**Background**

A horticultural research station tests early spot treatment in growers' greenhouses. Today staff walk the aisles, look for pests and disease, and spray whole rows. The station needs a small self-driving ground robot that inspects the crop, finds sick plants and sprays only those. It will build 20 a year, refit them with new sensors between trials and repair them on site.

**Goals**

- Carry 10 kg of spray liquid and deliver 0.4 l/min at 3 bar.
- Treat leaves from 900 to 1300 mm above the floor, aim 20 degrees up and down, and cross the height range within 3 s.
- Carry 0.3 kg of nozzle or sensor on the spraying arm.
- Drive at 0.5 m/s and work 4 hours on a charge.
- Empty by gravity into a can on the floor.
- Parts and bought work below 9,000 US dollars per robot.

**Constraints**

- Aisles are 500 mm wide between bed walls 200 mm high. Headlands for turning are 1000 mm wide. Wires hang at 2000 mm.
- Floors are wet soil or concrete, with 20 mm hoses across them. Average ground pressure is at most 20 kPa.
- It must stand unpowered on a 10% ramp. One person must be able to move a dead robot on level ground without lifting it.
- Dry mass is at most 70 kg.
- Supply is 24 V, rated power 520 W.
- A hand may push the arm's end or the camera mount with 100 N.
- Air is at 40 °C and near saturation; pesticide and water drip from above.
- A stop button must cut the drives whatever the software does. Reversing into a person must stop the robot. Crushing points are covered or keep 25 mm for fingers (ISO 13854).
- The station has a general machine and welding shop and printers. Local firms offer casting, moulding, extrusion, sheet work, machining, rubber parts, coating and electronics.

The designer's answer:

## What the aisle and the crop demand

I size for 70 kg dry plus 10 kg of liquid: 80 kg, or 785 N. The hard cases are a turn on the spot, one wheel on a ridge, and a 100 N hand on the raised arm.

| Choice | Taken | Alternative | Why it loses |
|---|---|---|---|
| Running gear | two rubber tracks | four wheels | At 20 kPa each wheel needs 98 cm². A 78 mm wide, 156 mm high wheel would sink 32 mm to get it |
| Lift | toothed belt | ball screw | 133 mm/s on a 5 mm lead is 1600 rpm, on an open screw under dripping pesticide; bellows and screw cost more |
| Tilt | servo with 3:1 gears | servo on the pivot | The arm needs 0.85 Nm; the servo runs at 0.8 |
| Tank | above the electrics | on the floor plate | Its outlet would lie below 170 mm, lower than a can's mouth |
| Cabinet | slotted profiles | welded frame | New sensors would need new holes |

## Tracks that turn on the spot

Each track is 78 mm wide with a 360 mm flat run, so pressure averages 785 N / (2 x 360 x 78 mm²) = 14 kPa with the cleats sunk in. The track centres lie 282 mm apart.

With friction of 0.7, turning takes 0.7 x 785 x 360 / (4 x 282) = 175 N per track. Rolling drag adds about 39 N. At the sprocket's 70 mm pitch radius that is 15 Nm. A 200 W, 3000 rpm motor gives 0.64 Nm x 40 x 0.62 = 16 Nm through a size 030 worm box. That is close on guessed friction, and the box loses more at a turn's 500 rpm, so turns lean on the motor's peak; its heating has to be worked out. Top speed is 75 rpm x 0.44 m = 0.55 m/s. A blocked track slips at 0.7 x 785 / 2 x 0.07 = 19 Nm, below the box's 23 Nm rating at 500 rpm.

The worm should hold the robot on a ramp without a brake, but it also locks a dead robot. So three M6 screws clamp each sprocket to its hub, with 65 Nm of friction against 32 Nm of motor peak. With them out, the sprocket turns on a plain bush.

Drives lie diagonally, one in front and one behind, so both track frames are one part. A centring ring lines up gearbox and outboard bearing. With half the robot on one sprocket, that 6004 bearing carries about 700 N of weight, far below its 5 kN static rating. A road wheel on a ridge carries 390 N; its axle sees 390 x 25 / 170 mm³ = 57 MPa where it steps down to 12 mm, or 143 with a notch factor of 2.5, against some 200 at yield.

The hull floor is at 34 mm. The gearbox reaches 40 mm below the 78 mm axle, which leaves 1 mm inside.

## Staying off the bed walls

Four polyurethane rollers stand out at the corners, the front ones 148 mm and the rear ones 105 mm above the floor, both below the walls' tops. Their clamps slide 24 mm in slots.

## Lift, tilt and a hand on the arm

The carriage runs on a size 15 rail behind a 20 x 40 mm mast. Carriage, arm and tool weigh about 1.6 kg, so with drag and acceleration I allow 30 N. The stepper gives 1.2 Nm / 15.9 mm = 75 N, 125 N at peak. The belt clamp holds seven teeth of each end, 168 N; the peak leaves 43 N of that for pretension, which is still to be calculated. A belt doesn't hold a load, so the motor has a power-off brake.

A 28-tooth pinion drives an 84-tooth sector: 0.8 x 3 x 0.9 = 2.2 Nm. A pin in an arc slot stops the arm at 25 degrees each way.

A 100 N push at the highest arm end bends the mast with up to 77 Nm above its upper bracket. The section modulus is about 1.3 cm³, so stress is 59 MPa against some 170 at yield. Twist of 100 N x 0.27 m = 27 Nm comes on top. Clamp bars squeeze the mast onto its brackets, so the slot lips don't carry the arm's twist alone.

On the lower buffer the carriage plate clears the deck by 94 mm and the dipped arm by 28. The limit flag hangs over the deck's window, 25 mm from its edge.

## Keeping liquid away from current

Tank, pump, strainer, regulator and spray valve stand in a welded stainless tray. Nearly all the cabinet's electrics lie below it, the battery on the floor plate. The tray drains behind the hull. Mast, belt, hose and leads pass a window in the deck; a printed pan closes it from below and drains into the tray.

## Pieces at 20 robots a year

No piece repays a mould, so the cost aim points to laser-cut sheet, sawn profile, turning and printing.

| Pieces | Material | Process |
|---|---|---|
| Hull; track frames | S235; S355 | laser, bend, weld, powder coat |
| Bumpers | S235 | laser, bend, powder coat |
| Chassis plate | 6061 | laser, powder coat |
| Panels, deck, guards, hatch cover | 5052 | laser, powder coat |
| Posts, rails, mast, arms | 6063 profile | saw, drill, tap |
| Idlers, road wheels | acetal | turn; drill idlers |
| Sprockets, hubs, housings, rings | 6061 | turn, mill, drill; broach hubs |
| Mast brackets, slider | 6061 | mill |
| Axles, pivot shaft; drive shafts | stainless 303; C45 | turn, mill |
| Tray, tank straps, roller clamps | stainless 304 | laser, bend; weld tray |
| Hoods, covers, mast pan | PA12 | powder print |
| Mast seal | EPDM | laser |

Bent sheet needs flat patterns with room at each fold; printed covers can carry screw bosses.

Bought parts include tracks, gearmotors, bearings, rail, belt, servo, tank, pump, valves, battery, scanner, cameras, computer and router.

## Power, stop circuit and leads

A 25.6 V, 30 Ah battery feeds the robot through a 40 A fuse and an isolator; charging leads and battery display branch off between the two. The stop button and the rear safety edge feed a two-channel relay. One contact drops the power contactor, a second the drivers' enable inputs, a third the controller's drive supply.

Hose, servo lead and camera lead reach the carriage through a cable chain. The track drivers sit on the hull's hatch cover, whose leads hang in slack loops, so the cover comes down 100 mm to be unplugged.

## Building and servicing it

1. Weld the hull; fit axles, wheels, gearmotors, sprockets, tracks and hatch.
2. Build the frame on the chassis plate and bolt it to the hull; add bumpers and rollers.
3. Fit mast, equipment plate, tray, tank, battery, camera post, mast pan and deck.
4. Add rail, belt, carriage and sensors; wire up; close the panels.

The rear panel comes off for the battery. Valves and pump unscrew from the front.

## Check against the brief

- **Aisle:** met; 435 mm over the rollers as set, 443 at their widest, of 500.
- **Headland:** met for room, as the turning circle is 825 mm of 1000; turning with a full tank is to be tested.
- **Height:** met, 1769 mm under wires at 2000.
- **Ground pressure:** met, 14 kPa on average.
- **Hoses:** met on concrete, with 28 mm clear. With the cleats sunk 23 mm is left, so soft soil is to be tested.
- **Speed:** met, 0.55 m/s.
- **Ramp:** the worm's hold is to be tested; if it creeps, the track motors need brakes.
- **Dead robot:** about 80 N to push, to be tested.
- **Dry mass:** met on estimate. The budget was 52 kg; the pieces add up to about 60, 15% over it.
- **Liquid:** met, though 10 l fills the tank to about 4 mm below its roof; 0.4 l/min at 3 bar from a 1.7 l/min, 6 bar pump, to be tested.
- **Spray height:** met at every tilt, 856 to 1307 mm.
- **Height change:** met, about 2 s at 200 mm/s.
- **Aim and tool:** met, 25 degrees; 2.2 Nm against 0.85.
- **Emptying:** met with a hose on the cock's tail, 463 mm up; bumper and safety edge keep a can from standing right under it.
- **Supply:** 24 V, met. Power is met by a cap, but only up to 25.6 V: rated outputs add up to about 500 W, but with losses the rails would draw 27 + 5 = 32 A at 25.6 V, about 820 W, if everything ran at full load at once. The controller caps the drive rail at 15 A, so both rails together draw (15 + 5) x 25.6 = 512 W. Near the 29.2 V of charging it would be up to 566 W, so the drive rail's cap must become 390 W. This slows spot turns.
- **Four hours:** 768 Wh at an estimated 130 W; to be tested.
- **100 N push:** met for the mast in bending; its stress with the twist must be worked out, and a stiffer profile taken if it fails. Joints and camera post are to be tested. Missed for stability, as the robot tips first: 60 kg x 9.81 x 0.18 m / 1.41 m = 75 N sideways when empty, fully raised and tilted up. Fore and aft is no better. The camera mount, 0.91 m up, takes 116 N if the centre of mass lies midway, which weighing must show. The stroke ends as low as the highest leaves allow; 80 mm more would leave 71 N. With low ballast to 70 kg the tracks' edges must lie more than 100 x 1.41 / (70 x 9.81) = 0.205 m from the weighed centre of mass each way; the rollers must move out with them, and turning and the fit in the aisle have to be worked out again.
- **Stop button:** met by circuit; to be tested.
- **Reversing:** missed at the corners. The outer 37 mm of each rear roller has no safety edge behind it. Elsewhere the stopping distance is to be tested. Short edges above the 200 mm bed walls must cover both corners out to the rollers' full width, as the present edge would rub the walls if it were that wide; whether they meet a leg before the rollers do is to be tested.
- **Fingers:** met between carriage and deck, between arm and deck, between the belt clamp and the idler's cheeks, 25 mm apart at the top of the stroke, and between the raised nozzle and the crop camera, 28 mm apart. With 80 mm more stroke the clamp would stop 6 mm below the head cover, and on a stand 10 mm shorter the camera would be about 20 mm from the nozzle. Missed where the limit flag passes 2 mm from its sensors, where the lift's block closes on its rubber buffers, at the tracks, where an 18 mm slot lets soil out beside the guard, and at the open tilt gears. Covers must keep fingers from flag, sensors, buffers and gears; their shape has to be worked out, as carriage and arm move through the same room. A skirt must cover each track's slot and still shed soil, to be tested.
- **Dripping water:** to be tested; 1.0 cm² stays open round the belt, and what it carries through should fall clear of the electrics.
- **Air at 40 °C:** to be tested; two 80 mm fans air the cabinet, but the hull is closed and needs a heat balance. Near saturation, water can condense on the electrics: the board needs a coating, not in the model yet, and bought units a humidity rating.
- **Cost:** not costed; prices must be added up against 9,000 dollars before release. Stock profiles, flat sheet, the belt lift and standard gearboxes serve it.

## It still tips and pinches

The model that follows doesn't have the wider stance, the ballast, the corner edges, the covers, the skirts, the board's coating and the 390 W cap yet. They hold up its release.

design.py (build123d, millimetres) builds the pieces and their assembly, and ends with product, the parts list, where each made piece names the folder of its shop programs. Its other words: bodies: what moves as one, the first standing still; joins: how the copies of a body hold; joints: a tree, each at 0 in the pose drawn; stops: copies that meet at the end of a range; couples: gears, screws, belts and cables; rolls: how it runs on the floor; cables: drawn only; order: each copy with the way it comes from, and how far; show: about six seconds of the product at work; along: threaded on before the wire is fixed; slings: cloth or cord fast to two bodies; carries: the load of its use; yearly: how many are made in a year; spec: the ratings, loads, sizes and flows of such a product; drives: what moves each axis; tools: tool points with their payload. Part 1 of 6:

FILE: design.py
"""Tracked greenhouse robot that inspects the crop and sprays what is sick."""

from functools import cache
from math import acos, cos, degrees, pi, radians, sin, tan

from build123d import *


# ---------------------------------------------------------------- sizes

CLEAR = {3: 3.4, 4: 4.5, 5: 5.5, 6: 6.6, 8: 9}  # clearance holes by thread
PITCH = {3: 0.5, 4: 0.7, 5: 0.8, 6: 1, 8: 1.25}  # coarse threads
M5_COUNTERBORE = 9.5
CLINCH_HOLE = {3: 4.2, 4: 5.4, 5: 6.4, 6: 8.7}  # for self-clinching nuts
EDGE = 0.5  # lead-in chamfer
EDGE_BREAK = 0.3  # on the cut edges of panels and plates, before they are coated
FIT = 0.01  # taken off a shaft that a bearing or hub slides on
PLASTIC_PRESS, METAL_PRESS, THIN_RING_PRESS = 0.08, 0.02, 0.01  # taken off the seat of a bearing or dowel
AXLE_THREADS, SHAFT_THREAD, JACK_THREAD = ((8, 21), (6, 14)), (8, 18), (8, 26)  # blind threads: size and depth
IDLER_PIN_THREAD, PIVOT_THREAD, CHEEK_THREAD, FIN_THREAD, FLAG_THREAD = (5, 10), (5, 11), (4, 9), (5, 11), (3, 7)
BEARINGS = {"6004": (20, 42, 12), "6201": (12, 32, 10), "6901": (12, 24, 6), "608": (8, 22, 7), "688": (8, 16, 5)}  # all with two rubber seals

# Tracks
TRACK_X, TRACK_WIDTH, TRACK_PITCH = 141, 78, 40
AXLE_Z = 78  # also the radius over the cleats
WHEEL_R, CARCASS_R = 66, 73
CLEAT, CLEAT_STEP = 17, 26
TRACK_LUGS, SPROCKET_TEETH = 29, 11
LUG_WIDTH, LUG_HEIGHT, LUG_ROOT, LUG_TIP = 20, 10, 16, 9
WHEELBASE = (TRACK_LUGS - SPROCKET_TEETH) * TRACK_PITCH / 2
CHASSIS_Y = -20
WHEEL_WIDTH, WHEEL_BORE, GROOVE_WIDTH, GROOVE_DEPTH = 50, 26, 22, 11.5
WHEEL_X = TRACK_X - WHEEL_WIDTH / 2
ROAD_R, ROAD_STEP = 35, 74
ROAD_WHEELS = [(k * ROAD_STEP, ROAD_R - WHEEL_R) for k in (-1, 0, 1)]
LIGHTENING_D, LIGHTENING_R = 25, 36
AXLE_D, AXLE_HEXAGON, AXLE_FOOT, SPIGOT_D, SPIGOT = 18, 30, 6, 12, 3.5
SIDE_GUARD_R, SIDE_GUARD_T, SIDE_GUARD_GAP, WASH_SLOT, WASH_SLOT_ZS = 48, 3, 6, (210, 8), (12, 28)
SPROCKET_WIDTH, POCKET_R, FIN_D, FIN_T, FIN_PCD, END_WASHER_T = 36, 4.5, 128, 3, 74, 3
POCKET_FLOOR, MUD_HOLE_D, MUD_HOLE_R, SPROCKET_HOLE_D, SPROCKET_HOLE_R = 47, 10, 53, 20, 32
SPROCKET_BUSH, THRUST_WASHER, RUNNING_FIT, END_PLAY = (32, 36, 30), (20.1, 40, 1.5), 0.2, 0.3  # what a released sprocket turns on; the fit allows for the bush closing in its seat
DRIVE_FLANGE_D, DRIVE_FLANGE, DRIVE_PCD, DRIVE_THREAD, GUARD_OPENING = 60, 6, 48, (6, 12), 64
SHAFT_D, SHAFT_KEY, HUB_D, HUB_KEY, COLLAR_D = 20, 6, 14, 5, 25  # keys to DIN 6885 A
SHAFT_KEY_LENGTH, HUB_KEY_LENGTH, SHAFT_KEY_DEPTH, HUB_KEY_DEPTH = 25, 32, 3.5, 3
SEAL = (25, 35, 7)
HOUSING_FLANGE_D, HOUSING_FLANGE, HOUSING_D, HOUSING_LENGTH = 80, 8, 52, 25
GEARBOX_WIDTH, GEARBOX_PCD, GEARBOX_INPUT, WORM_OFFSET, WORM_RATIO = 63, 65, 55, 30, 40  # size 030 worm box
MOTOR_FRAME, MOTOR_PCD, MOTOR_FLANGE, MOTOR_LENGTH = 60, 70, 6, 118
GEARBOX_SPIGOT, MOTOR_PILOT, PILOT, PILOT_PLAY = 55, 50, 2.5, 0.05  # the two centring diameters, their height and their clearance
RING_D, RING_T, RING_BORE = 76, 8, 36
RING_ROOM, RING_LEAD_IN = 0.4, 0.3  # the room before the bearing takes up the scatter of the track frame's plate
GEARBOX_INSET = RING_T - PILOT
TAKE_UP, JACK_X = 8, 74
TENSION_BLOCK, HEAD_POCKET = (50, 24, 20), (22, 13.3, 4)

# Hull and bumpers
HULL_HALF, HULL_LENGTH, HULL_Z, HULL_T, WELD_LAND = 84, 470, 34, 3, 4
PLATE_T, PLATE_Z, FRAME_FLANGE = 4, 165, 28
FLOOR_Z = PLATE_Z + PLATE_T
HULL_FACE = HULL_HALF + PLATE_T
HULL_REAR = CHASSIS_Y + HULL_LENGTH / 2
SHAFT_ZS = (-66, 0.5 - PLATE_T - GEARBOX_INSET, WHEEL_X - HULL_FACE + SPROCKET_WIDTH + DRIVE_FLANGE - 0.5)  # from the track frame's outer face
HUB_KEY_Z, SHAFT_KEY_Z, SPROCKET_KEYWAY = -PLATE_T - GEARBOX_INSET - GEARBOX_WIDTH / 2, WHEEL_X - HULL_FACE + SPROCKET_WIDTH / 2 - 1, 2.8
CHASSIS_FRONT, CHASSIS_BOLT_X, CHASSIS_BOLT_YS = -284, 102, (-145, -105, 0, 105, 145)
BUMPER_BACK, BUMPER_NOTCH, BUMPER_FRONT, BUMPER_HALF, NOTCH_HALF, WING_X = -220, -288, -312, 167, 45, 83
BUMPER_BOLTS = [(x, -244) for x in (-144, -55, 55, 144)]
SLOT_INSET, SLOT_LENGTH, SLOT_X, REAR_SHIFT = 18, 50, 132, 12
REAR_BUMPER_Z, REAR_BUMPER_EDGE, REAR_WING_Y, REAR_FLANGE = 126, 277, 240, 34
REAR_BOLTS = [(x, REAR_BUMPER_Z + 24) for x in (-55, 0, 55)]
SAFETY_EDGE, CARRIER_FOOT, CARRIER_T, EDGE_LEAD = (2 * TRACK_X + TRACK_WIDTH, 48, 28), 20, 3, (-27, 147)  # as wide as tracks and cabinet
TONGUE_HALF, TONGUE_Y, TOW_EYE = 106, 303, ((-55, 55), (238, 275))  # on the rear bumper
CARRIER_SCREWS = [(x, -12) for x in (-95, 0, 95)]  # from the tongue's edge
HATCH, HATCH_COVER, HATCH_T = (128, 360), (160, 400), 3
HATCH_DRAINS, DRAIN_D = [(x, y) for x in (-56, 56) for y in (-172, 0, 172)], 5
HATCH_SCREWS = [(x, y) for x in (-73, 73) for y in (-128, 0, 128)] + [(0, y) for y in (-190, 190)]
CLAMP_X, CLAMP_PITCH, CLAMP_WIDTH, CLAMP_DEPTH, CLAMP_LIP, CLAMP_RIB, CLAMP_T = 140, 26, 48, 38, 12, (42, 10), 2
ROLLER_ARM_T, ROLLER_OFFSET = 6, (38, 11)
ROLLER_D, ROLLER_WIDTH, ROLLER_GAP = 55, 20, 5
DRIVER, DRIVER_PITCH, TRACK_DRIVER_AT = (118, 75, 34), 108, (25, -80)
DRIVER_FOOT = (16, 60, 6)
DRIVER_TOP = HULL_Z + DRIVER_FOOT[2] + DRIVER[2]
LOOP_HIGH, LOOP_LOW, BUS_LOOP_LOW = 154, DRIVER_TOP + 28, DRIVER_TOP + 11  # upper and lower runs of the slack loops in the drivers' leads
DOCK_AT, DOCK_PITCH = (10, 80), 70  # charging contacts
DRIVER_SCREWS = [(s * TRACK_DRIVER_AT[0], s * TRACK_DRIVER_AT[1] + y) for s in (-1, 1) for y in (-DRIVER_PITCH / 2, DRIVER_PITCH / 2)]
HULL_WAYS, HULL_WAY_D = {"Driver grommet": (40, -140), "Hull grommet": (-40, -140)}, 36
HULL_LEADS = {"Driver grommet": {7: (-4, 4), 3: (6, -7)}, "Hull grommet": {7: (1, 3), 6: (-6, -6), 4: (10, 0)}}  # each cable's place, by its diameter
HULL_DRAINS, DRAIN_WAY, DRAIN_HOSE_Z = [(0, -215), (0, 215)], (-80, 245), 430
GROMMETS = {  # hole, bore, sheet
    "Lead grommet": (8, 4.4, HULL_T), "Drain grommet": (14, 8.4, 2),
    "Bumper grommet": (14, 8.4, PLATE_T), "Carriage grommet": (12, 9, 6),
    "Deck grommet": (15, 4.4, 3),  # slit, in a hole that passes an RJ45 plug
}

# Profiles: slot opening, lip, width inside, depth, half of the slot's floor, bore, corner radius
SERIES = {20: (6.2, 1.8, 11, 6.1, 2.8, 4.2, 1.5), 40: (8.2, 4.3, 20, 12.2, 6, 6.8, 3)}
CELL = 20
SLOT_DEPTH = SERIES[CELL][3]

# Cabinet
CAB_HALF, CAB_END, SKIRT_Z, SEAM_Z, DECK_Z = 180, 200, 172, 490, 676
PANEL_T, DECK_T, SEAM = 2, 3, 1
POST_X, POST_Y = CAB_HALF - PANEL_T - CELL / 2, CAB_END - PANEL_T - CELL / 2
FRAME_TOP = DECK_Z - DECK_T
SILL_Z, WAIST_Z, HEADER_Z = 183, 497, FRAME_TOP - CELL / 2
SIDE_RAIL_ZS, BEARER_YS = (477, 620), (-45, 110)
RAIL_TAP, POST_TAP = 14, 10
UPPER_SCREWS = [(s * POST_X, z) for s in (-1, 1) for z in (511, 654)]
HEADER_SCREWS = [(s * 57, HEADER_Z) for s in (-1, 1)]
SILL_SCREWS = [(s * 115, SILL_Z) for s in (-1, 1)]
SPARE_HOLES = [(s * POST_X, z) for s in (-1, 1) for z in (225, 331, 466)]
SIDE_SCREWS = [(s * POST_Y, z) for s in (-1, 1) for z in (215, 400, 572, 651)]
REAR_SCREWS = [(s * POST_X, z) for s in (-1, 1) for z in (215, 430, 651)]
DECK_SCREWS = [(x, s * POST_Y) for s in (-1, 1) for x in (-147, 0, 147)]
MAST_WINDOW, HOSE_NOTCH, DECK_PIN_HOLE = ((-168, -70), (-35, 62)), ((87, 131), (-CAB_END, -163)), (-168, -94)
LABEL, LABEL_Z = (227, 53, 0.5), 627
FAN, FAN_PITCH, LEFT_FAN, RIGHT_FAN = 80, 71.5, (120, 390), (-132, 290)
SERVICE_SOCKET = (-163, 193)
RANGE_SENSORS, RANGE_THREAD, SIGHT_SLOT, SIGHT_Z, COCK_HOLE = [(x, 250) for x in (125, -125)], 18, (124, 12), 588, 36  # in the rear panel

# Control plate
CONTROL_HALF, CONTROL_Z, CONTROL_STEP, CONTROL_T = 157, 421, (133, 430), 3
CONTROL_ROW, CLEAT_X, CLEAT_ZS, CLEAT_T = 454, 141, (424, 436, 475), 3
CLEAT_MID = (CLEAT_ZS[0] + CLEAT_ZS[2]) / 2
CLEAT_LEGS, CLEAT_HEIGHT, CLEAT_PITCH = (28, 22), 68, 40
BUTTONS = {"Stop button": (-80, 16), "Pump button": (-46, 22), "Start button": (81, 16), "Mode selector": (108, 22)}
SOCKET_X, SOCKET_D, SOCKET_SCREWS = -114, 24, [(-9.5, 12), (9.5, -12)]  # D-size panel socket
DISPLAY_X, DISPLAY, DISPLAY_WINDOW, DISPLAY_PITCH, BEZEL_NOTCH = 19, (90, 60), (72, 46), 83, (46, 38, 26.5)
COVER_SCREWS = [(x, y) for x in (-50, 50) for y in (-21, 21)]
COVER_NOTCH = (5, 3)  # width and height, over the tips of the display's screws

# Laser scanner
LIDAR_Y, LIDAR_Z, LIDAR_BASE, LIDAR_HEAD_D, LIDAR_PITCH = -238, 200, 56, 60, 43
LIDAR_WINDOW = ((-54.5, 54.5), (228, 301))
CRADLE_HALF, CRADLE_DEPTH, CRADLE_ZS, CRADLE_EAR, CRADLE_EAR_T = 55, 75, (182, 226), 65, 4
CRADLE_SCREWS, LIDAR_LEAD_Z, LIDAR_BUSH = [(s * 60.5, 210) for s in (-1, 1)], 210, 21
HOOD_HALF, HOOD_DEPTH, HOOD_ZS, HOOD_EAR = 40, 77, (250, 281, 299), 5
HOOD_SCREWS = [(x, z) for x in (-24, 24) for z in (260, 284)]
LIDAR_PLATE = ((-68, 68), (196, 310))
LIDAR_PLATE_HOLES = [(s * x, z) for s in (-1, 1) for x, z in ((43, 288), (43, 256), (49, 279), (49, 244))]

# Camera post
CAM_POST, CAM_POST_ZS = 40, (WAIST_Z - 7, 977)
TRAY_T = 1  # the drip tray's front wall lies between the post and the waist rail
CAM_POST_FRONT = -POST_Y + CELL / 2 + TRAY_T
CAM_POST_Y = CAM_POST_FRONT + CAM_POST / 2
CAMERA_Z, CAMERA_PLATE, CAMERA_PLATE_PITCH, CAMERA_PITCH, CAMERA_TILT = 857, (56, 114, 4), 100, 50, 40
CAMERA_LEAD = (31, -152)

# Mast and lift
MAST_X, MAST_Y, MAST_WIDTH, MAST_ZS = -116, 10, 40, (400, 1535)
MAST_LEFT, MAST_RIGHT = MAST_X - MAST_WIDTH / 2, MAST_X + MAST_WIDTH / 2
MAST_FRONT, MAST_BACK = MAST_Y - CELL / 2, MAST_Y + CELL / 2
BRACKET, BRACKET_RAIL_PITCH, BRACKET_MAST_PITCH, BRACKET_GRIP = (70, 56, MAST_LEFT + POST_X - CELL / 2), 50, 38, 15
MAST_CLAMP, CLAMP_THREAD = (64, 20, 10), (5, 12)
MAST_CLAMP_SCREWS = [(x, -18) for x in (-BRACKET_RAIL_PITCH / 2, BRACKET_RAIL_PITCH / 2)]  # on a bracket
MAST_CAP_T, BELT_JACK, BELT_JACK_X = 3, 40, MAST_X + 1
BELT_X, BELT_WIDTH, BELT_T = MAST_X - 12.5, 10, 1.2
BELT_PITCH, PULLEY_TEETH, PULLEY_D, PULLEY_WIDTH = 5, 20, 31, 14  # T5
LIFT_MOTOR_Z, BELT_SPAN = 362, 1200
IDLER_Z = LIFT_MOTOR_Z + BELT_SPAN
NEMA23_PITCH, NEMA23_FLANGE, MOTOR_SPACER = 47.14, 5, 22
MOTOR_PLATE, MOTOR_PLATE_SCREWS = (64, 116, 6), (50, 72)
# The limit sensors end the stroke, and the buffers lie beyond it. On the lower buffer the carriage plate stands 94 from the deck,
# the fully dipped arm 28 and the flag 21; a finger needs 25 (ISO 13854)
LIFT_DOWN, LIFT_UP, OVERTRAVEL = 185, 345, 5
LIFT_RANGE = (-LIFT_DOWN - OVERTRAVEL, LIFT_UP + OVERTRAVEL)
RAIL_X, RAIL_HOLE_STEP, RAIL_HOLES = MAST_X + CELL / 2, 60, 10  # size 15 profile rail
BLOCK_Z, BLOCK_LENGTH, BLOCK_HEIGHT, BLOCK_PITCH = 1004, 60, 24, 26
RAIL_ZS = (BLOCK_Z - BLOCK_LENGTH / 2 + LIFT_RANGE[0], BLOCK_Z + BLOCK_LENGTH / 2 + LIFT_RANGE[1])
BUFFER = (14, 16, 20)
CHEEK_T, CHEEK_ZS, CHEEK_HEAD, CHEEK_SCREW_ZS, CHEEK_GRIP = 10, (1482, 1582), (36, 40), (1495, 1515), 4.8  # 25 above the belt clamp on the upper buffer
IDLER_COLLAR, IDLER_PIN_D = 10.5, 22
IDLER_SPACER = PULLEY_WIDTH - 2 * BEARINGS["688"][2]  # between the two inner rings
COVER_WALL, COVER_FRONT, COVER_Z, COVER_SCREW_Z, COVER_SIDE_Z, COVER_SIDE = 3, 4.5, 1543, 1566, 1548, 2
ANTENNA_Y, ANTENNA_Z, ANTENNA_SHELF, ANTENNA_RIBS = -30, 1568, 7, (18, 23, 28)
CLIP_ZS, COAX_X, COAX_D = (1152, 1426), MAST_X + 1.5, 6
SENSOR_ZS, SENSOR, SENSING_AT = (688, 1346), (20, 36, 8), 14
UWB_AT = (-164, 160)

# Carriage and arm
SLIDER_XS, SLIDER_ZS, SLIDER_T = (-143, -86), (983, 1057), 8
FLAG_ZS = (SENSOR_ZS[0] + SENSING_AT + LIFT_DOWN, SENSOR_ZS[1] + SENSING_AT - LIFT_UP)  # half over a sensor's face at each end of the stroke
FLAG_FRONT, FLAG_TAIL, FLAG_T, FLAG_SCREW_ZS = MAST_FRONT + 4, 16, 1.5, (997, 1005)
SLIDER_Y = MAST_BACK + BLOCK_HEIGHT
CARRIAGE_XS, CARRIAGE_ZS, CARRIAGE_T, CARRIAGE_R = (-161, -18), (960, 1078), 6, 14
CARRIAGE_FRONT = SLIDER_Y + SLIDER_T
CARRIAGE_BACK = CARRIAGE_FRONT + CARRIAGE_T
FLAG_SCREWS = [(SLIDER_Y + SLIDER_T / 2, z) for z in FLAG_SCREW_ZS]
BLOCK_SCREWS = [(RAIL_X + a * BLOCK_PITCH / 2, BLOCK_Z + b * BLOCK_PITCH / 2) for a in (-1, 1) for b in (-1, 1)]
BELT_CLAMP, BELT_CLAMP_Z, BELT_CLAMP_PITCH, BELT_JAW_T, CLAMPED_TEETH = (26, 72), 1071, 18, 4, 7
JAW_GROOVE, JAW_GROOVES = (13.5, 3, 1.3), [(0, (k + 0.5) * BELT_PITCH) for k in range(-CLAMPED_TEETH, CLAMPED_TEETH)]  # for T5 teeth
JAW_SCREWS = [(s * BELT_CLAMP_PITCH / 2, k * 4 * BELT_PITCH) for k in (-1, 0, 1) for s in (-1, 1)]
BELT_CHANNEL = BELT_WIDTH + 0.5
BELT_INSIDE = MAST_Y + PULLEY_D / 2
BELT_SCREWS = [(BELT_X + x, BELT_CLAMP_Z + z) for x, z in JAW_SCREWS[:2]]  # the lowest pair holds the slider too
PIVOT_X, PIVOT_Z, TILT = -38, 987, 25
MODULE, PINION_TEETH, SECTOR_TEETH, GEAR_WIDTH, GEAR_GAP, BACKLASH, MESH_ANGLE = 1, 28, 84, 6, 1, 0.08, 112
GEAR_CENTRES = MODULE * (PINION_TEETH + SECTOR_TEETH) / 2
PINION_X, PINION_Z = PIVOT_X + GEAR_CENTRES * cos(radians(MESH_ANGLE)), PIVOT_Z + GEAR_CENTRES * sin(radians(MESH_ANGLE))
SECTOR_HALF, SECTOR_HUB, SECTOR_BAR, SECTOR_SCREWS = 30, 14, 40.5, (19, 34)
M3_SINK, M4_SINK, M4_SUNK = 6.8, 11, 1  # countersinks; the M4 heads lie below the face
HOSE_SLOT_R, HOSE_SLOT, STOP_R, STOP_PIN = 39, 7, 26, 6
PIVOT_FLANGE_D, PIVOT_FLANGE, PIVOT_D, PIVOT_LENGTH, PIVOT_PCD = 42, 4, 29, 26, 35
PIVOT_HEAD_D, PIVOT_HEAD, PIVOT_HEAD_PCD, PIVOT_PILOT_D, PIVOT_PILOT, PIVOT_COLLAR = 26, 6, 19, 10, 4, 15
PIVOT_SCREWS = [(PIVOT_PCD / 2 * cos(radians(a)), PIVOT_PCD / 2 * sin(radians(a))) for a in (60, 180, 300)]
SERVO_SHAFT, SERVO_FLAT, SERVO_SCREWS = 6, 2.5, [(x, y) for x in (-14, 33) for y in (-6, 6)]
ARM_LENGTH, ARM_TAIL, ARM_CAP = 200, 11, 9
ARM_BACK = CARRIAGE_FRONT - GEAR_GAP - GEAR_WIDTH
ARM_FRONT = ARM_BACK - CELL
CAMERA_ARM_X, CAMERA_ARM_LENGTH, CAMERA_ARM_Z, CAMERA_ARM_SCREWS, CROP_CAMERA_X = -83, 100, 1069, (-63, -43), -14
CAMERA_STAND = 59  # holds the camera's arm ahead of the spray arm's plane, and the camera 28 from the raised nozzle
CAMERA_ARM_Y = CARRIAGE_FRONT - CAMERA_STAND - CELL / 2
CROP_CAMERA_TILT, CROP_CAMERA_YAW = 35, 20  # down, and ahead to the leaves that the nozzle comes to next
LINE_HEIGHT, LINE_OFFSET, LINE_BRACKET_T = 16, 8, 2
VALVE_AT, VALVE_BRACKET, NOZZLE_AT, NOZZLE_BRACKET = 7, 30, 41, 14
CHAIN_SECTION, CHAIN_PITCH, CHAIN_R, CHAIN_TURN_Z, CHAIN_TOPS = (16, 15), 20, 28, 843, (1063, 1003)
CHAIN_TABS, CHAIN_BRACKET_T = (3, 4), 3
CHAIN_XS = (MAST_LEFT - CHAIN_BRACKET_T - CHAIN_SECTION[0] / 2, -152)
CHAIN_YS = (CARRIAGE_FRONT - 8 - 2 * CHAIN_R, CARRIAGE_FRONT - 8)  # the whole loop hangs in front of the carriage plate
CHAIN_SCREW_ZS, CHAIN_BRACKET_ZS, CHAIN_LEAD_WAY = ((1069, 1079), (1009, 1019)), (1059, 1079), (-150, 1031)
CARRIAGE_HOLES = [(-148, 1067), (-148, 1044)]
HOSE_D, LINE_D, RISER_X, RISER_Y, RISER_VALVE_Z = 6, 4, -141, -30, 749

# Bought controls and grilles
GRILLE, GRILLE_SEAT, DISPLAY_SEAT, SOCKET_FLANGE, GUARD_T = (86, 9), 3, 5, 3, 1
NUT_FLATS, NUT_T = {16: 19, 22: 25}, 3

# Tank bay. All that holds liquid stands in the drip tray, which reaches forward under the deck's hose notch
TRAY_XS, TRAY_YS, TRAY_WALL = (-90, 177), (CELL / 2 - POST_Y, 172), 36
TRAY_Z = SIDE_RAIL_ZS[0] + CELL / 2
TRAY_SCREWS, TRAY_DRAIN = [(-81, y) for y in BEARER_YS] + [(POST_X, y) for y in (-85, 140)], (DRAIN_WAY[0], 140)
DRAIN_THREAD, SEAL_WASHER_T = 10, 2
TANK_XS, TANK_YS, TANK_HEIGHT, TANK_NECK, NECK_D = (-76, 154), (-98, 164), 180, (-38, -64), 44
TANK_Z, TANK_R, CAP_GAP, NECK_RISE, CAP_LIP = TRAY_Z + TRAY_T, 10, 2, 13.5, (15, 18)
TANK_OUTLET, OUTLET_THREAD, OUTLET_LENGTH = (125, 138), 16, 14
COCK_DROP, COCK_REACH, COCK_BORE, COCK_PLUG, COCK_BODY = 22, 76, 7, 12, 18
OUTLET_BORE, COCK_NUT, GASKET_T = 10, 16, 2  # both gaskets as squeezed
OUTLET_END = OUTLET_LENGTH - TRAY_T - GASKET_T  # how deep the outlet stands in the cock's nut
WET_XS, WET_BACK, WET_T, WET_FOOT, WET_STUDS = (-86, 156), -105, 3, 30, [(x, -125) for x in (-45, 105)]
TANK_PAD, TANK_PAD_Z = (60, 20), TRAY_Z + 23
TANK_PADS = {"End pad": TANK_YS[0] - WET_BACK, "Left pad": TANK_XS[0] - TRAY_XS[0] - TRAY_T, "Right pad": TRAY_XS[1] - TANK_XS[1] - TRAY_T}  # as squeezed
STRAP_XS, STRAP_WIDTH, STRAP_T, STRAP_SCREW_ZS = (5, 105), 20, 1.5, (TRAY_Z + 41, TRAY_Z + 26)  # to the wet plate, and to the tray's rear wall
WET_UNITS = {"Pressure sensor": (55, 549, 90), "Regulator": (138, 600, 0), "Spray valve": (52, 651, 90)}  # x, z, turn
WET_LINE, WET_EAR, WET_EARS = 18, 3, [(-10.5, y) for y in (-25, 25)]
STRAINER_AT, STRAINER_LINE, STRAINER_EARS = (98, 604), 50, [(-20, y) for y in (-12, 12)]
PUMP_AT, PUMP_FEET, PUMP_PORTS = (-54, 612), [(x, y) for x in (-24, 24) for y in (-30, 30)], (-45, -63)
LEVEL_STRIP, LEVEL_AT, LEVEL_LEAD_Z = (20, 150), (-54, 580), 515

# Mast pan, which shuts the deck's window from below and drains into the drip tray
PAN_XS, PAN_YS, PAN_CORNER = (MAST_WINDOW[0][0] - 2, MAST_WINDOW[0][1] + 2), (-42, 80), 3  # its mouth
PAN_WALL, PAN_FLOOR, PAN_FALL, PAN_RIM, PAN_PLAY = 3, 2.5, 1, 2, 0.4  # the floor falls so many degrees to the right and to the rear
PAN_GASKET, PAN_TANK_ROOM = (5, 2), (2, 1)  # the gasket as squeezed; the room beside and above the tank
PAN_Z = SIDE_RAIL_ZS[1] + BRACKET[1] / 2
PAN_HEIGHT = FRAME_TOP - PAN_GASKET[1] - PAN_Z
PAN_LEG = ((MAST_RIGHT + 1, MAST_RIGHT + 9), (MAST_BACK + 4, MAST_BACK + 16), (MAST_CLAMP_SCREWS[0][1] + (MAST_CLAMP[1] - BRACKET[1]) / 2, 0))
PAN_DRAIN, SPOUT_BORE, SPOUT_D, SPOUT_BARB, SPOUT_LENGTH, PAN_HOSE_D = (-85, 71), 6, 8.4, 9.2, 14, 10
PAN_HOSE_X = TANK_XS[0] - TANK_PADS["Left pad"] / 2
OVERFLOW_WIDTH, OVERFLOW_ZS = 11, (8, 14)
PLINTH, PLINTH_HEIGHT = ((-151, -80), (PAN_YS[0], 36)), 10
BELT_RUNS, BELT_SLIT, CHIMNEY_WALL, CHIMNEY_HEIGHT = [(BELT_X, MAST_Y + y) for y in (-PULLEY_D / 2, PULLEY_D / 2)], (BELT_WIDTH + 4, 4.4), 1.2, 22
MAST_SEAL, MAST_SEAL_T, SEAL_GRIP = ((-150, -82), (-40, 35)), 2, 0.2
MAST_LEADS = {  # diameter and place in the seal
    "hose": (LINE_D, (RISER_X, RISER_Y)), "servo": (3, (-130, -27)), "camera": (3, (-125, -27)),
    "antenna": (COAX_D, (-103, -5)), "lower sensor": (3, (-92, MAST_Y)), "upper sensor": (3, (-89, -3)),
}
PLUG_WAYS = [((-145, -121), (-34, -24)), ((-108, -98), (-12, -1.6)), ((-94, -86), (-6, 13))]  # in the plinth, under the leads

# Equipment bay
BATTERY, BATTERY_Y, BATTERY_SHEET, BATTERY_STRAP, BATTERY_PAD, BATTERY_TAB = (180, 160, 130), 77, 2, 40, 4, (60, 150)
BATTERY_SCREWS, BATTERY_POSTS = [(x, BATTERY_Y + y) for x in (-60, 60) for y in (-92, 92)], [(x, 55) for x in (-60, 60)]
BATTERY_TOP = BATTERY_SHEET + BATTERY[2]
EAR, SERVO_EAR, PUMP_FOOT, RAIL_GRIP, BUFFER_GRIP, SENSOR_GRIP = 4, 3, 8, 7.2, 7, 5
RACK_XS, RACK_T, RACK_BEND, RACK_FOOT, RACK_WINDOW = (-150, 152), 5, 8, 34, ((-140, -8), (322, 366))
RACK_CUTOUTS = [((-138, -6), (208, 260)), ((14, 138), (204, 286))]
RACK_BACK = BEARER_YS[0] - CELL / 2
RACK_FRONT = RACK_BACK - RACK_T
RACK_TOP_SCREWS, RACK_FOOT_SCREWS = (-110, 110), [(x, RACK_BACK + 18) for x in (-125, 125)]
DIN_Z, DIN_XS, DIN_SCREWS = 412, (-143, 157), (-130, 0, 130)
ISOLATOR_AT = (-115, 345)
TERMINALS, TERMINAL, TERMINAL_PITCH, BRIDGE_AT, BRIDGE_PIN = ("Fuse terminal", "Feed terminal"), (-65, 8, 60), 8.2, 32, (3, 8)
DIN_UNITS = {  # x, width, height
    "Safety relay": (-128, 22.5, 100), "Contactor": (-93, 45, 75), **dict.fromkeys(TERMINALS, TERMINAL), "Terminal block": (42, 41, 45),
    "Converter 12 V": (89, 52, 56), "Converter 5 V": (124.5, 18, 56), "Converter 24 V": (145.5, 22.5, 75),
}
BRIDGES = {  # the terminals that each one joins, from the left
    "Drive bridge": ("left track", "lift", "drive feed", "right track", "board drive"),
    "Regulated bridge": ("board control", "fans"),
    "Supply bridge": ("supply feed", "24 V", "12 V", "5 V"),
}
FUSE_XS = {branch: TERMINAL[0] + TERMINAL_PITCH * k for k, branch in enumerate(sum(BRIDGES.values(), ()))}
RACK_UNITS = {  # x, z, screw pitch, upright, on the front
    "Lift driver": (33, 398, DRIVER_PITCH, True, False),
    "Computer": (67, 262, 140, True, True),
    "Router": (111, 398, 110, True, False),
    "Fuse holder": (-55, 305, 70, False, False),
    "Shunt": (50, 305, 70, False, False),
    "Charge fuse block": (-114, 233, 70, True, False),
}
BOX, BOX_T, BOX_AT, BOX_LID_LIP, BOX_GLANDS = (150, 120, 46), 1.5, (-72, 246), 18, (-48, -16, 16, 48)
GLAND_Z, LID_POST, LID_PLAY = 20, 35, 0.5
BOARD, BOARD_CORNER, BOARD_SHIFT, STANDOFF = (130, 84, 1.6), 3, -12, 8
BOARD_HOLES = [(a * (BOARD[0] / 2 - 5), b * (BOARD[1] / 2 - 5)) for a in (-1, 0, 1) for b in (-1, 1)]
LID_HOLES = [(x, y + BOARD_SHIFT) for x, y in BOARD_HOLES if x == 0]
BOARD_TOP = BOX_T + STANDOFF + BOARD[2]

# ---------------------------------------------------------------- features

ADD, CUT, KEEP = Mode.ADD, Mode.SUBTRACT, Mode.INTERSECT
WAYS = {"+X": (1, 0, 0), "-X": (-1, 0, 0), "+Y": (0, 1, 0), "-Y": (0, -1, 0), "+Z": (0, 0, 1), "-Z": (0, 0, -1)}
RIGHTWARD = {"+X": "+Y", "-X": "-Y", "+Y": "-X", "-Y": "+X", "+Z": "+X", "-Z": "+X"}


def facing(x, y, z, up="+Z", across=None):
    """A plane through a point, with its normal and its own x named."""
    return Plane((x, y, z), WAYS[across or RIGHTWARD[up]], WAYS[up])


def both(size):
    return (-size / 2, size / 2)


def middle(span):
    return (span[0] + span[1]) / 2


def extent(span):
    return abs(span[1] - span[0])


def polar(radius, angle):
    return (radius * cos(radians(angle)), radius * sin(radians(angle)))


def square(pitch):
    return [(x, y) for x in both(pitch) for y in both(pitch)]


def moved(points, dx, dy):
    return [(x + dx, y + dy) for x, y in points]


def grown(spans, by):
    return [(low - by, high + by) for low, high in spans]


def block(xs, ys, zs, corner=0, mode=ADD, plane=Plane.XY):
    with BuildSketch(plane.offset(min(zs))) as outline:
        with Locations((middle(xs), middle(ys))):
            RectangleRounded(extent(xs), extent(ys), corner) if corner else Rectangle(extent(xs), extent(ys))
    extrude(outline.sketch, extent(zs), dir=plane.z_dir, mode=mode)


def rounds(diameter, zs, places=((0, 0),), plane=Plane.XY, mode=ADD):
    with BuildSketch(plane.offset(min(zs))) as outline:
        with Locations(*places):
            Circle(diameter / 2)
    extrude(outline.sketch, extent(zs), dir=plane.z_dir, mode=mode)


def holes(diameter, zs, places=((0, 0),), plane=Plane.XY):
    rounds(diameter, zs, places, plane, CUT)


def hexagon(flats, zs, plane=Plane.XY, mode=ADD):
    with BuildSketch(plane.offset(min(zs))) as outline:
        RegularPolygon(flats / 2, 6, major_radius=False)
    extrude(outline.sketch, extent(zs), dir=plane.z_dir, mode=mode)


def turned(profile, plane=Plane.XY, mode=ADD):
    """Revolves (radius, height) corners about the plane's normal."""
    with BuildSketch(Plane(plane.origin, plane.x_dir, -plane.y_dir)) as section:
        Polygon(*profile, align=None)
    revolve(section.sketch, Axis(plane.origin, plane.z_dir), mode=mode)


def countersunk(diameter, mouth, depth, plane):
    turned([(0, 0), (mouth / 2, 0), (diameter / 2, (mouth - diameter) / 2), (diameter / 2, depth), (0, depth)], plane, CUT)


def tap_drill(thread, depth):
    """Diameter and full depth of the drill under a blind thread."""
    return round(thread - PITCH[thread], 1), depth + 3 * PITCH[thread]


def blind_thread(thread, depth, plane):
    core, drilled = tap_drill(thread, depth)
    point = core / 2 / tan(radians(59))
    turned([(0, 0), (0, -drilled - point), (core / 2, -drilled), (core / 2, -depth), (thread / 2, -depth), (thread / 2, 0)], plane, CUT)


def folded(corners, thickness, radius):
    """Section of a bent sheet, which lies to the left of the line through the corners."""
    line = [Vector(p) for p in corners]
    ways = [(b - a).normalized() for a, b in zip(line, line[1:])]
    normals = [Vector(-w.Y, w.X) for w in (ways[0], *ways, ways[-1])]
    other = [p + (a + b) * (thickness / (1 + a.dot(b))) for p, a, b in zip(line, normals, normals[1:])]
    with BuildSketch() as section:
        Polygon(*line, *other[::-1], align=None)
        for k in range(1, len(line) - 1):
            outer, inner = (line[k], other[k]) if ways[k - 1].cross(ways[k]).Z > 0 else (other[k], line[k])
            fillet(section.vertices().sort_by_distance(outer)[0], radius + thickness)
            fillet(section.vertices().sort_by_distance(inner)[0], radius)
    return section.sketch


def flange(way, reach, span, height, thickness, radius=None):
    """Folds a flange up from a flat sheet; its outer face lies `reach` from the origin. The inside radius is one thickness, unless given.
    A negative height folds it down."""
    out, radius = Vector(WAYS[way]), radius or thickness
    plane = Plane((0, 0, 0), out, out.cross(Vector(0, 0, 1)))
    corners = [(reach - 2 * thickness - radius, 0), (reach, 0), (reach, height)]
    section = folded(corners if height > 0 else [(x, thickness + z) for x, z in corners[::-1]], thickness, radius)
    start = Vector(0, middle(span)) if way[1] == "X" else Vector(middle(span), 0)
    extrude(Pos(start) * (plane * section), extent(span) / 2, both=True)


def pan(xs, ys, height, thickness, lower=0):
    """A floor with four folded walls and relieved corners; the two walls across x may be lower."""
    bend = 2 * thickness
    inner_x, inner_y = (xs[0] + bend, xs[1] - bend), (ys[0] + bend, ys[1] - bend)
    block(inner_x, inner_y, (0, thickness))
    for way, reach, span in (("+X", xs[1], inner_y), ("-X", -xs[0], inner_y), ("+Y", ys[1], inner_x), ("-Y", -ys[0], inner_x)):
        flange(way, reach, span, height - lower * (way[1] == "X"), thickness)


def profile_section(cell, cells=1):
    """T-slot profile: slot 6 in the 20 series, slot 8 in the 40 series."""
    opening, lip, room, depth, floor, bore, corner = SERIES[cell]
    knee = depth - (room / 2 - floor)
    half = [(opening / 2, 0), (opening / 2, -lip), (room / 2, -lip), (room / 2, -knee), (floor, -depth)]
    centres = [(k - (cells - 1) / 2) * cell for k in range(cells)]
    faces = [Location((x, s * cell / 2), 90 - 90 * s) for x in centres for s in (-1, 1)] + [Location((s * cells * cell / 2, 0), -90 * s) for s in (-1, 1)]
    with BuildSketch() as section:
        RectangleRounded(cells * cell, cell, corner)
        with Locations(*faces):
            Polygon(*half[::-1], *[(-x, y) for x, y in half], align=None, mode=CUT)
        with Locations(*[(x, 0) for x in centres]):
            Circle(bore / 2, mode=CUT)
        if cells == 2:
            void = [(depth, floor), (floor, depth), (floor, cell / 2 - lip)]
            upper = void + [(-x, y) for x, y in void[::-1]]
            Polygon(*upper, *[(-x, -y) for x, y in upper], align=None, mode=CUT)
        if cell == 40:
            with Locations(*square(30)):
                Circle(bore / 2, mode=CUT)
    return section.sketch


def gear_section(teeth, cut=None):
    """Involute spur gear of 20 degrees, with a tooth on +x; a sector has only `cut` teeth to each side of it."""
    pitch_r, involute = MODULE * teeth / 2, lambda a: tan(a) - a
    base, root, tip = pitch_r * cos(radians(20)), pitch_r - 1.25 * MODULE, pitch_r + MODULE

    def half_angle(r):
        return degrees((pi * MODULE / 2 - BACKLASH) / (2 * pitch_r) + involute(radians(20)) - involute(acos(min(base / r, 1))))

    radii, step = (root, pitch_r, tip), 360 / teeth
    angles = [k * step for k in (range(-cut, cut + 1) if cut else range(teeth))]
    edges = []
    for angle, following in zip(angles, angles[1:] + [angles[0] + 360]):
        rising = [polar(r, angle - half_angle(r)) for r in radii]
        falling = [polar(r, angle + half_angle(r)) for r in radii[::-1]]
        floor = (falling[-1], polar(root, (angle + following) / 2), polar(root, following - half_angle(root)))
        edges += [Edge.make_three_point_arc(*rising), Edge.make_line(rising[-1], falling[0]), Edge.make_three_point_arc(*falling),
            Edge.make_three_point_arc(*floor)]
    return Face(Wire(edges))


def bush(outside, bore, length):
    with BuildPart() as part:
        rounds(outside, (0, length))
        holes(bore, (0, length))
        chamfer(part.edges().filter_by(GeomType.CIRCLE), 0.2)
    return part.part


def keyway(width, length, floor, centre):
    """A closed keyway along z, open toward +x."""
    with BuildSketch(facing(floor, 0, centre, "+X", "+Z")) as seat:
        SlotOverall(length, width)
    extrude(seat.sketch, width, mode=CUT)


# ---------------------------------------------------------------- made pieces: chassis


@cache
def make_hull():
    """Closed against mud; the track motors' heat leaves through their gearboxes and its steel walls. The drives are reached by a hatch in its floor."""
    height, end = PLATE_Z - HULL_Z, HULL_LENGTH / 2
    with BuildPart() as hull:
        block(both(2 * HULL_HALF), both(HULL_LENGTH - 4 * HULL_T), (0, HULL_T))
        for way in ("+Y", "-Y"):
            flange(way, end, both(2 * HULL_HALF), height, HULL_T)
        front, rear = facing(0, -end, -HULL_Z, "-Y"), facing(0, end - HULL_T, -HULL_Z, "-Y")
        holes(CLEAR[8], (-HULL_T, 0), [(JACK_X, AXLE_Z)], front)
        # the rear wall takes the left jack screw, the rear bumper, the charging contacts and the safety edge's lead
        holes(CLEAR[8], (-HULL_T, 0), [(-JACK_X, AXLE_Z)], rear)
        holes(CLINCH_HOLE[6], (-HULL_T, 0), REAR_BOLTS, rear)
        holes(CLINCH_HOLE[4], (-HULL_T, 0), [(DOCK_AT[0] + x, DOCK_AT[1]) for x in both(DOCK_PITCH)], rear)
        holes(12, (-HULL_T, 0), [DOCK_AT], rear)
        holes(GROMMETS["Lead grommet"][0], (-HULL_T, 0), [EDGE_LEAD], rear)
        block(both(HATCH[0]), both(HATCH[1]), (0, HULL_T), 12, CUT)
        holes(CLINCH_HOLE[4], (0, HULL_T), HATCH_SCREWS)
        holes(DRAIN_D, (0, HULL_T), HULL_DRAINS)
    return hull.part


@cache
def make_hatch_cover():
    """Bedded on sealant. It is the hull's lowest floor, so it drains at its corners and sides. It carries the two track drivers
    and comes down with them on their plugged leads"""
    with BuildPart() as cover:
        block(both(HATCH_COVER[0]), both(HATCH_COVER[1]), (0, HATCH_T), 20)
        holes(CLEAR[4], (0, HATCH_T), HATCH_SCREWS)
        holes(CLINCH_HOLE[4], (0, HATCH_T), DRIVER_SCREWS)
        holes(DRAIN_D, (0, HATCH_T), HATCH_DRAINS)
    return cover.part


@cache
def make_driver_foot():
    """Holds a track driver 3 above the hull's own drains, and leads its heat into the hatch cover"""
    width, length, thick = DRIVER_FOOT
    with BuildPart() as foot:
        block(both(width), both(length), (0, thick), 3)
        holes(CLEAR[4], (0, thick))
    return foot.part

@cache
def make_track_frame():
    """The origin lies midway between sprocket and idler; the two frames are one part, turned end for end."""
    length, top = HULL_LENGTH + 2 * WELD_LAND, PLATE_Z - AXLE_Z
    with BuildPart() as frame:
        block(both(length), (HULL_Z - WELD_LAND - AXLE_Z, top - 2 * PLATE_T), (0, PLATE_T))
        fillet(frame.edges().filter_by(Axis.Z).group_by(Axis.Y)[0], 10)
        flange("+Y", top, both(length), FRAME_FLANGE, PLATE_T)
        holes(BEARINGS["6004"][1] + 0.2, (0, PLATE_T), [(WHEELBASE / 2, 0)])  # for the centring ring
        holes(CLEAR[6], (0, PLATE_T), moved(GEARBOX_HOLES, WHEELBASE / 2, 0))
        holes(SPIGOT_D + 0.3, (0, PLATE_T), ROAD_WHEELS)
        with BuildSketch():
            with Locations((-WHEELBASE / 2, 0)):
                SlotCenterToCenter(2 * TAKE_UP, SPIGOT_D + 0.3)
        extrude(amount=PLATE_T, mode=CUT)
        holes(4, (0, PLATE_T), [(y, CHASSIS_BOLT_X - HULL_HALF) for y in CHASSIS_BOLT_YS], facing(0, top, 0, "-Y"))
    return frame.part


@cache
def make_chassis_plate():
    through = (0, PLATE_T)
    with BuildPart() as plate:
        block(both(2 * POST_X + CELL), (CHASSIS_FRONT, HULL_REAR + WELD_LAND), through, 6)
        holes(CLEAR[4], through, [(s * CHASSIS_BOLT_X, CHASSIS_Y + y) for s in (-1, 1) for y in CHASSIS_BOLT_YS])
        holes(CLEAR[5], through, [(a * POST_X, b * POST_Y) for a in (-1, 1) for b in (-1, 1)])
        holes(CLINCH_HOLE[6], through, BUMPER_BOLTS)
        # seats of battery tray and equipment plate, and the cable ways into the hull
        holes(CLINCH_HOLE[5], through, BATTERY_SCREWS + RACK_FOOT_SCREWS)
        holes(HULL_WAY_D, through, HULL_WAYS.values())
    return plate.part


@cache
def make_front_bumper():
    half = [(NOTCH_HALF, BUMPER_NOTCH), (WING_X, BUMPER_FRONT), (BUMPER_HALF, BUMPER_FRONT), (BUMPER_HALF, BUMPER_BACK)]
    with BuildPart() as bumper:
        with BuildSketch() as outline:
            Polygon(*moved(half + [(-x, y) for x, y in half[::-1]], 0, -BUMPER_BACK), align=None)
            fillet(outline.vertices(), 5)
            with Locations(*[(s * SLOT_X, BUMPER_FRONT + SLOT_INSET - BUMPER_BACK) for s in (-1, 1)]):
                SlotCenterToCenter(SLOT_LENGTH, CLEAR[6], mode=CUT)
        extrude(amount=PLATE_T)
        holes(CLEAR[6], (0, PLATE_T), moved(BUMPER_BOLTS, 0, -BUMPER_BACK))
    return bumper.part


@cache
def make_rear_bumper():
    """Carries the rear rollers, and on its tongue the safety edge, which passes behind their clamps. Its window takes a tow strap,
    and it holds the tray's drain hose between the tracks"""
    neck, tip, edge, tongue = HULL_HALF - 4, BUMPER_HALF + REAR_SHIFT, REAR_BUMPER_EDGE - HULL_REAR, TONGUE_Y - HULL_REAR
    half = [(neck, 2 * PLATE_T), (neck, 4 * PLATE_T), (WHEEL_X - 16, REAR_WING_Y - HULL_REAR), (tip, REAR_WING_Y - HULL_REAR), (tip, edge),
        (TONGUE_HALF, edge), (TONGUE_HALF, tongue)]
    with BuildPart() as bumper:
        with BuildSketch() as outline:
            Polygon(*half, *[(-x, y) for x, y in half[::-1]], align=None)
            fillet([v for v in outline.vertices() if abs(v.X) > neck + 1], 5)
            with Locations(*[(s * (SLOT_X + REAR_SHIFT), edge - SLOT_INSET) for s in (-1, 1)]):
                SlotCenterToCenter(SLOT_LENGTH, CLEAR[6], mode=CUT)
        extrude(amount=PLATE_T)
        flange("-Y", 0, both(2 * neck), REAR_FLANGE, PLATE_T)
        holes(CLEAR[6], (-PLATE_T, 0), REAR_BOLTS, facing(0, 0, -REAR_BUMPER_Z, "-Y"))
        holes(13, (-PLATE_T, 0), [EDGE_LEAD], facing(0, 0, -REAR_BUMPER_Z, "-Y"))  # clears the head of the hull's grommet, which holds the edge's lead
        holes(4, (0, PLATE_T), moved(CARRIER_SCREWS, 0, tongue))
        block(TOW_EYE[0], [y - HULL_REAR for y in TOW_EYE[1]], (0, PLATE_T), 12, CUT)
        holes(GROMMETS["Bumper grommet"][0], (0, PLATE_T), moved([DRAIN_WAY], 0, -HULL_REAR))
    return bumper.part


@cache
def make_roller_clamp():
    """Its lip hooks over the bumper's edge, and a rib stiffens its back."""
    lip = SLOT_INSET + 2 * CLAMP_T
    with BuildPart() as clamp:
        block(both(CLAMP_WIDTH), (lip - CLAMP_DEPTH + 2 * CLAMP_T, SLOT_INSET), (0, CLAMP_T))
        fillet(clamp.edges().filter_by(Axis.Z).group_by(Axis.Y)[0], 2)
        flange("+Y", lip, both(CLAMP_WIDTH), CLAMP_LIP, CLAMP_T)
        flange("-Y", CLAMP_DEPTH - lip, both(CLAMP_RIB[0]), -CLAMP_RIB[1], CLAMP_T)
        holes(CLEAR[6], (0, CLAMP_T), [(x, 0) for x in both(CLAMP_PITCH)])
    return clamp.part


@cache
def make_roller_arm():
    reach, lead = ROLLER_OFFSET
    with BuildPart() as arm:
        with BuildSketch() as outline:
            Polygon((-22, -9), (22, -9), (30, lead - 11), (reach + 11, lead - 11), (reach + 11, lead + 11), (28, lead + 11), (28, 17), (-22, 17), align=None)
            fillet(outline.vertices().group_by(Axis.X)[-1], 8)
            fillet(outline.vertices().group_by(Axis.X)[0], 4)
        extrude(amount=ROLLER_ARM_T)
        holes(6, (0, ROLLER_ARM_T), [(x, 0) for x in both(CLAMP_PITCH)])
        holes(8.4, (0, ROLLER_ARM_T), [ROLLER_OFFSET])
    return arm.part


@cache
def make_roller_spacer():
    return bush(12, 8.2, ROLLER_GAP)


def track_wheel(radius):
    """Two 6201 seats and a groove for the track's lugs"""
    seat_d, seat = BEARINGS["6201"][1] - PLASTIC_PRESS, BEARINGS["6201"][2]
    groove = ((WHEEL_WIDTH - GROOVE_WIDTH) / 2, (WHEEL_WIDTH + GROOVE_WIDTH) / 2)
    half = [(WHEEL_BORE / 2, seat), (seat_d / 2, seat), (seat_d / 2, EDGE), (seat_d / 2 + EDGE, 0), (radius - 1, 0), (radius, 1), (radius, groove[0]),
        (radius - GROOVE_DEPTH, groove[0])]
    turned(half + [(r, WHEEL_WIDTH - z) for r, z in half[::-1]])


@cache
def make_idler():
    with BuildPart() as idler:
        track_wheel(WHEEL_R)
        holes(LIGHTENING_D, (0, WHEEL_WIDTH), LIGHTENING_HOLES)
    return idler.part


@cache
def make_road_wheel():
    with BuildPart() as wheel:
        track_wheel(ROAD_R)
    return wheel.part


@cache
def make_axle_blank():
    """Spigot, a round foot, later cut to a hexagon, that spreads the bending into the track frame, and a seat for two 6201 bearings"""
    body, seat_r = WHEEL_X - HULL_FACE, (BEARINGS["6201"][0] - FIT) / 2
    end, foot_r = body + WHEEL_WIDTH - 0.5, AXLE_HEXAGON / 2 + 2.5
    with BuildPart() as axle:
        turned([(0, -SPIGOT), (SPIGOT_D / 2 - EDGE, -SPIGOT), (SPIGOT_D / 2, EDGE - SPIGOT), (SPIGOT_D / 2, 0), (foot_r, 0), (foot_r, AXLE_FOOT),
            (AXLE_D / 2, AXLE_FOOT), (AXLE_D / 2, body), (seat_r, body), (seat_r, end - EDGE), (seat_r - EDGE, end), (0, end)])
        blind_thread(*AXLE_THREADS[0], facing(0, 0, -SPIGOT, "-Z"))
        blind_thread(*AXLE_THREADS[1], facing(0, 0, end))
    return axle.part


@cache
def make_axle():
    with BuildPart() as axle:
        add(make_axle_blank())
        hexagon(AXLE_HEXAGON, (-SPIGOT, WHEEL_X), mode=KEEP)
    return axle.part


@cache
def make_side_guard():
    """Covers the hubs and holes of sprocket and idler from the side. It lies 18 inside the track's loop, and 10 with the idler right back.
    A plugged opening gives a key the way to the sprocket's drive screws"""
    with BuildPart() as guard:
        with BuildSketch():
            SlotCenterToCenter(WHEELBASE, 2 * SIDE_GUARD_R)
            with Locations(*[(0, z) for z in WASH_SLOT_ZS]):
                SlotOverall(*WASH_SLOT, mode=CUT)
        extrude(amount=SIDE_GUARD_T)
        holes(CLEAR[6], (0, SIDE_GUARD_T), ROAD_WHEELS)
        holes(GUARD_OPENING, (0, SIDE_GUARD_T), [(WHEELBASE / 2, 0)])
    return guard.part


@cache
def make_guard_spacer():
    return bush(18, CLEAR[6], SIDE_GUARD_GAP)


@cache
def make_wheel_spacer():
    return bush(18, 12.2, WHEEL_WIDTH - 2 * BEARINGS["6201"][2])


@cache
def make_tension_block():
    """The jack screw draws it along the slot. Its pocket holds the bolt's head, so the idler's axle is locked by its hexagon from outside"""
    length, height, thick = TENSION_BLOCK
    with BuildPart() as part:
        block((height / 2 - length, height / 2), both(height), (0, thick), 2)
        holes(CLEAR[8], (0, thick))
        with BuildSketch():
            SlotOverall(*HEAD_POCKET[:2])
        extrude(amount=HEAD_POCKET[2], mode=CUT)
        blind_thread(*JACK_THREAD, facing(height / 2 - length, 0, thick / 2, "-X"))
    return part.part


LIGHTENING_HOLES = [polar(LIGHTENING_R, 60 * k) for k in range(6)]
SPROCKET_HOLES = [polar(SPROCKET_HOLE_R, 60 * k) for k in range(6)]
MUD_HOLES = [polar(MUD_HOLE_R, 360 / SPROCKET_TEETH * k) for k in range(SPROCKET_TEETH)]
FIN_SCREWS, DRIVE_SCREWS = ([polar(circle / 2, 30 + 120 * k) for k in range(3)] for circle in (FIN_PCD, DRIVE_PCD))


@cache
def make_sprocket():
    """A drum with pockets for the lugs. Each is 9 deeper than its lug and lets soil out to both sides, through drum and fin.
    Its bore takes a plain bush"""
    bore = (SPROCKET_BUSH[1] - PLASTIC_PRESS) / 2
    with BuildPart() as sprocket:
        turned([(bore, EDGE), (bore + EDGE, 0), (WHEEL_R - 1, 0), (WHEEL_R, 1), (WHEEL_R, SPROCKET_WIDTH), (bore + EDGE, SPROCKET_WIDTH),
            (bore, SPROCKET_WIDTH - EDGE)])
        with BuildSketch(Plane.XY.offset(SPROCKET_WIDTH)):
            with PolarLocations(0, SPROCKET_TEETH):
                add(sprocket_pocket())
        extrude(amount=-GROOVE_WIDTH, mode=CUT)
        holes(SPROCKET_HOLE_D, (0, SPROCKET_WIDTH), SPROCKET_HOLES)
        holes(MUD_HOLE_D, (0, SPROCKET_WIDTH), MUD_HOLES)
        for x, y in FIN_SCREWS:
            blind_thread(*FIN_THREAD, facing(x, y, SPROCKET_WIDTH))
        for x, y in DRIVE_SCREWS:
            blind_thread(*DRIVE_THREAD, facing(x, y, SPROCKET_WIDTH))
    return sprocket.part


@cache
def make_drive_hub():
    """Keyed to the shaft. Three M6 clamp the sprocket to its flange: 3 x 6 kN x 0.15 x 24 mm = 65 Nm, twice the drive's peak. With them out
    the sprocket turns freely"""
    bore, seat, rim, end = SHAFT_D / 2, (SPROCKET_BUSH[0] - RUNNING_FIT) / 2, DRIVE_FLANGE_D / 2, SPROCKET_WIDTH + DRIVE_FLANGE
    with BuildPart() as hub:
        turned([(bore, EDGE - END_PLAY), (bore + EDGE, -END_PLAY), (seat - EDGE, -END_PLAY), (seat, EDGE - END_PLAY), (seat, SPROCKET_WIDTH),
            (rim, SPROCKET_WIDTH), (rim, end - EDGE), (rim - EDGE, end), (bore + EDGE, end), (bore, end - EDGE)])
        block((0, bore + SPROCKET_KEYWAY), both(SHAFT_KEY), (-END_PLAY, end), mode=CUT)
        holes(CLEAR[6], (SPROCKET_WIDTH, end), DRIVE_SCREWS)
    return hub.part


def sprocket_pocket():
    root, mouth, half = WHEEL_R - GROOVE_DEPTH, WHEEL_R + 8, LUG_TIP / 2 + 1.5
    flank = [(POCKET_FLOOR, -half), (root, -half), (mouth, -half - (mouth - root) * (LUG_ROOT - LUG_TIP) / 2 / LUG_HEIGHT)]
    with BuildSketch() as pocket:
        Polygon(*flank, *[(x, -y) for x, y in flank[::-1]], align=None)
        fillet(pocket.vertices().group_by(Axis.X)[0], POCKET_R)
    return pocket.sketch


@cache
def make_sprocket_fin():
    """Keeps the track on the sprocket"""
    with BuildPart() as fin:
        rounds(FIN_D, (0, FIN_T))
        holes(DRIVE_FLANGE_D + 1, (0, FIN_T))
        holes(CLEAR[5], (0, FIN_T), FIN_SCREWS)
        holes(MUD_HOLE_D, (0, FIN_T), MUD_HOLES)
    return fin.part


@cache
def make_drive_shaft():
    """Stub for the gearbox's hub, collar, and one seat for bearing, sleeve and drive hub"""
    start, collar, end = SHAFT_ZS
    hub_r, seat_r = (HUB_D - FIT) / 2, (SHAFT_D - FIT) / 2
    with BuildPart() as shaft:
        turned([(0, start), (hub_r - EDGE, start), (hub_r, start + EDGE), (hub_r, collar), (COLLAR_D / 2, collar), (COLLAR_D / 2, PILOT), (seat_r, PILOT),
            (seat_r, end - EDGE), (seat_r - EDGE, end), (0, end)])
        keyway(HUB_KEY, HUB_KEY_LENGTH, HUB_D / 2 - HUB_KEY_DEPTH, HUB_KEY_Z)
        keyway(SHAFT_KEY, SHAFT_KEY_LENGTH, SHAFT_D / 2 - SHAFT_KEY_DEPTH, SHAFT_KEY_Z)
        blind_thread(*SHAFT_THREAD, facing(0, 0, end))
    return shaft.part


@cache
def make_seal_sleeve():
    return bush(SEAL[0], SHAFT_D + 0.1, WHEEL_X - HULL_FACE - PILOT - BEARINGS["6004"][2] - THRUST_WASHER[2] - END_PLAY)


@cache
def make_bearing_housing():
    """Seats of a 6004 bearing and a lip seal; the mouth of the bearing's seat fits the centring ring"""
    seat_d, seat = BEARINGS["6004"][1] - METAL_PRESS, PILOT + BEARINGS["6004"][2]
    seal_z = HOUSING_LENGTH - SEAL[2]
    with BuildPart() as housing:
        turned([(seat_d / 2 + EDGE, 0), (HOUSING_FLANGE_D / 2, 0), (HOUSING_FLANGE_D / 2, HOUSING_FLANGE), (HOUSING_D / 2, HOUSING_FLANGE),
            (HOUSING_D / 2, HOUSING_LENGTH - 1), (HOUSING_D / 2 - 1, HOUSING_LENGTH),
                (SEAL[1] / 2 + EDGE, HOUSING_LENGTH), (SEAL[1] / 2, HOUSING_LENGTH - EDGE), (SEAL[1] / 2, seal_z), (15.5, seal_z), (15.5, seat),
                    (seat_d / 2, seat), (seat_d / 2, EDGE)])
        holes(CLEAR[6], (0, HOUSING_FLANGE), GEARBOX_HOLES)
    return housing.part


@cache
def make_centring_ring():
    """Its recess takes the 55 h8 spigot of the size 030 worm box. Its own spigot passes the track frame into the bearing's seat,
    so all three bearings lie in line"""
    bore, recess, spigot = RING_BORE / 2, GEARBOX_SPIGOT / 2, (BEARINGS["6004"][1] - PILOT_PLAY) / 2
    floor, end = PILOT + 0.5 - RING_T, PLATE_T + PILOT - RING_ROOM
    with BuildPart() as ring:
        turned([(bore, floor), (recess, floor), (recess, EDGE - RING_T), (recess + EDGE, -RING_T), (RING_D / 2, -RING_T), (RING_D / 2, 0), (spigot, 0),
            (spigot, end - RING_LEAD_IN), (spigot - RING_LEAD_IN, end), (bore, end)])
        holes(CLEAR[6], (-RING_T, 0), GEARBOX_HOLES)
    return ring.part


# ---------------------------------------------------------------- made pieces: frame and panels


def joint_holes(way, heights):
    """An M5 cap screw passes through the profile, with its head on the floor of the slot."""
    plane = facing(0, 0, 0, way)
    holes(CLEAR[5], both(CELL), [(0, z) for z in heights], plane)
    holes(M5_COUNTERBORE, (CELL / 2 - SLOT_DEPTH, CELL / 2), [(0, z) for z in heights], plane)
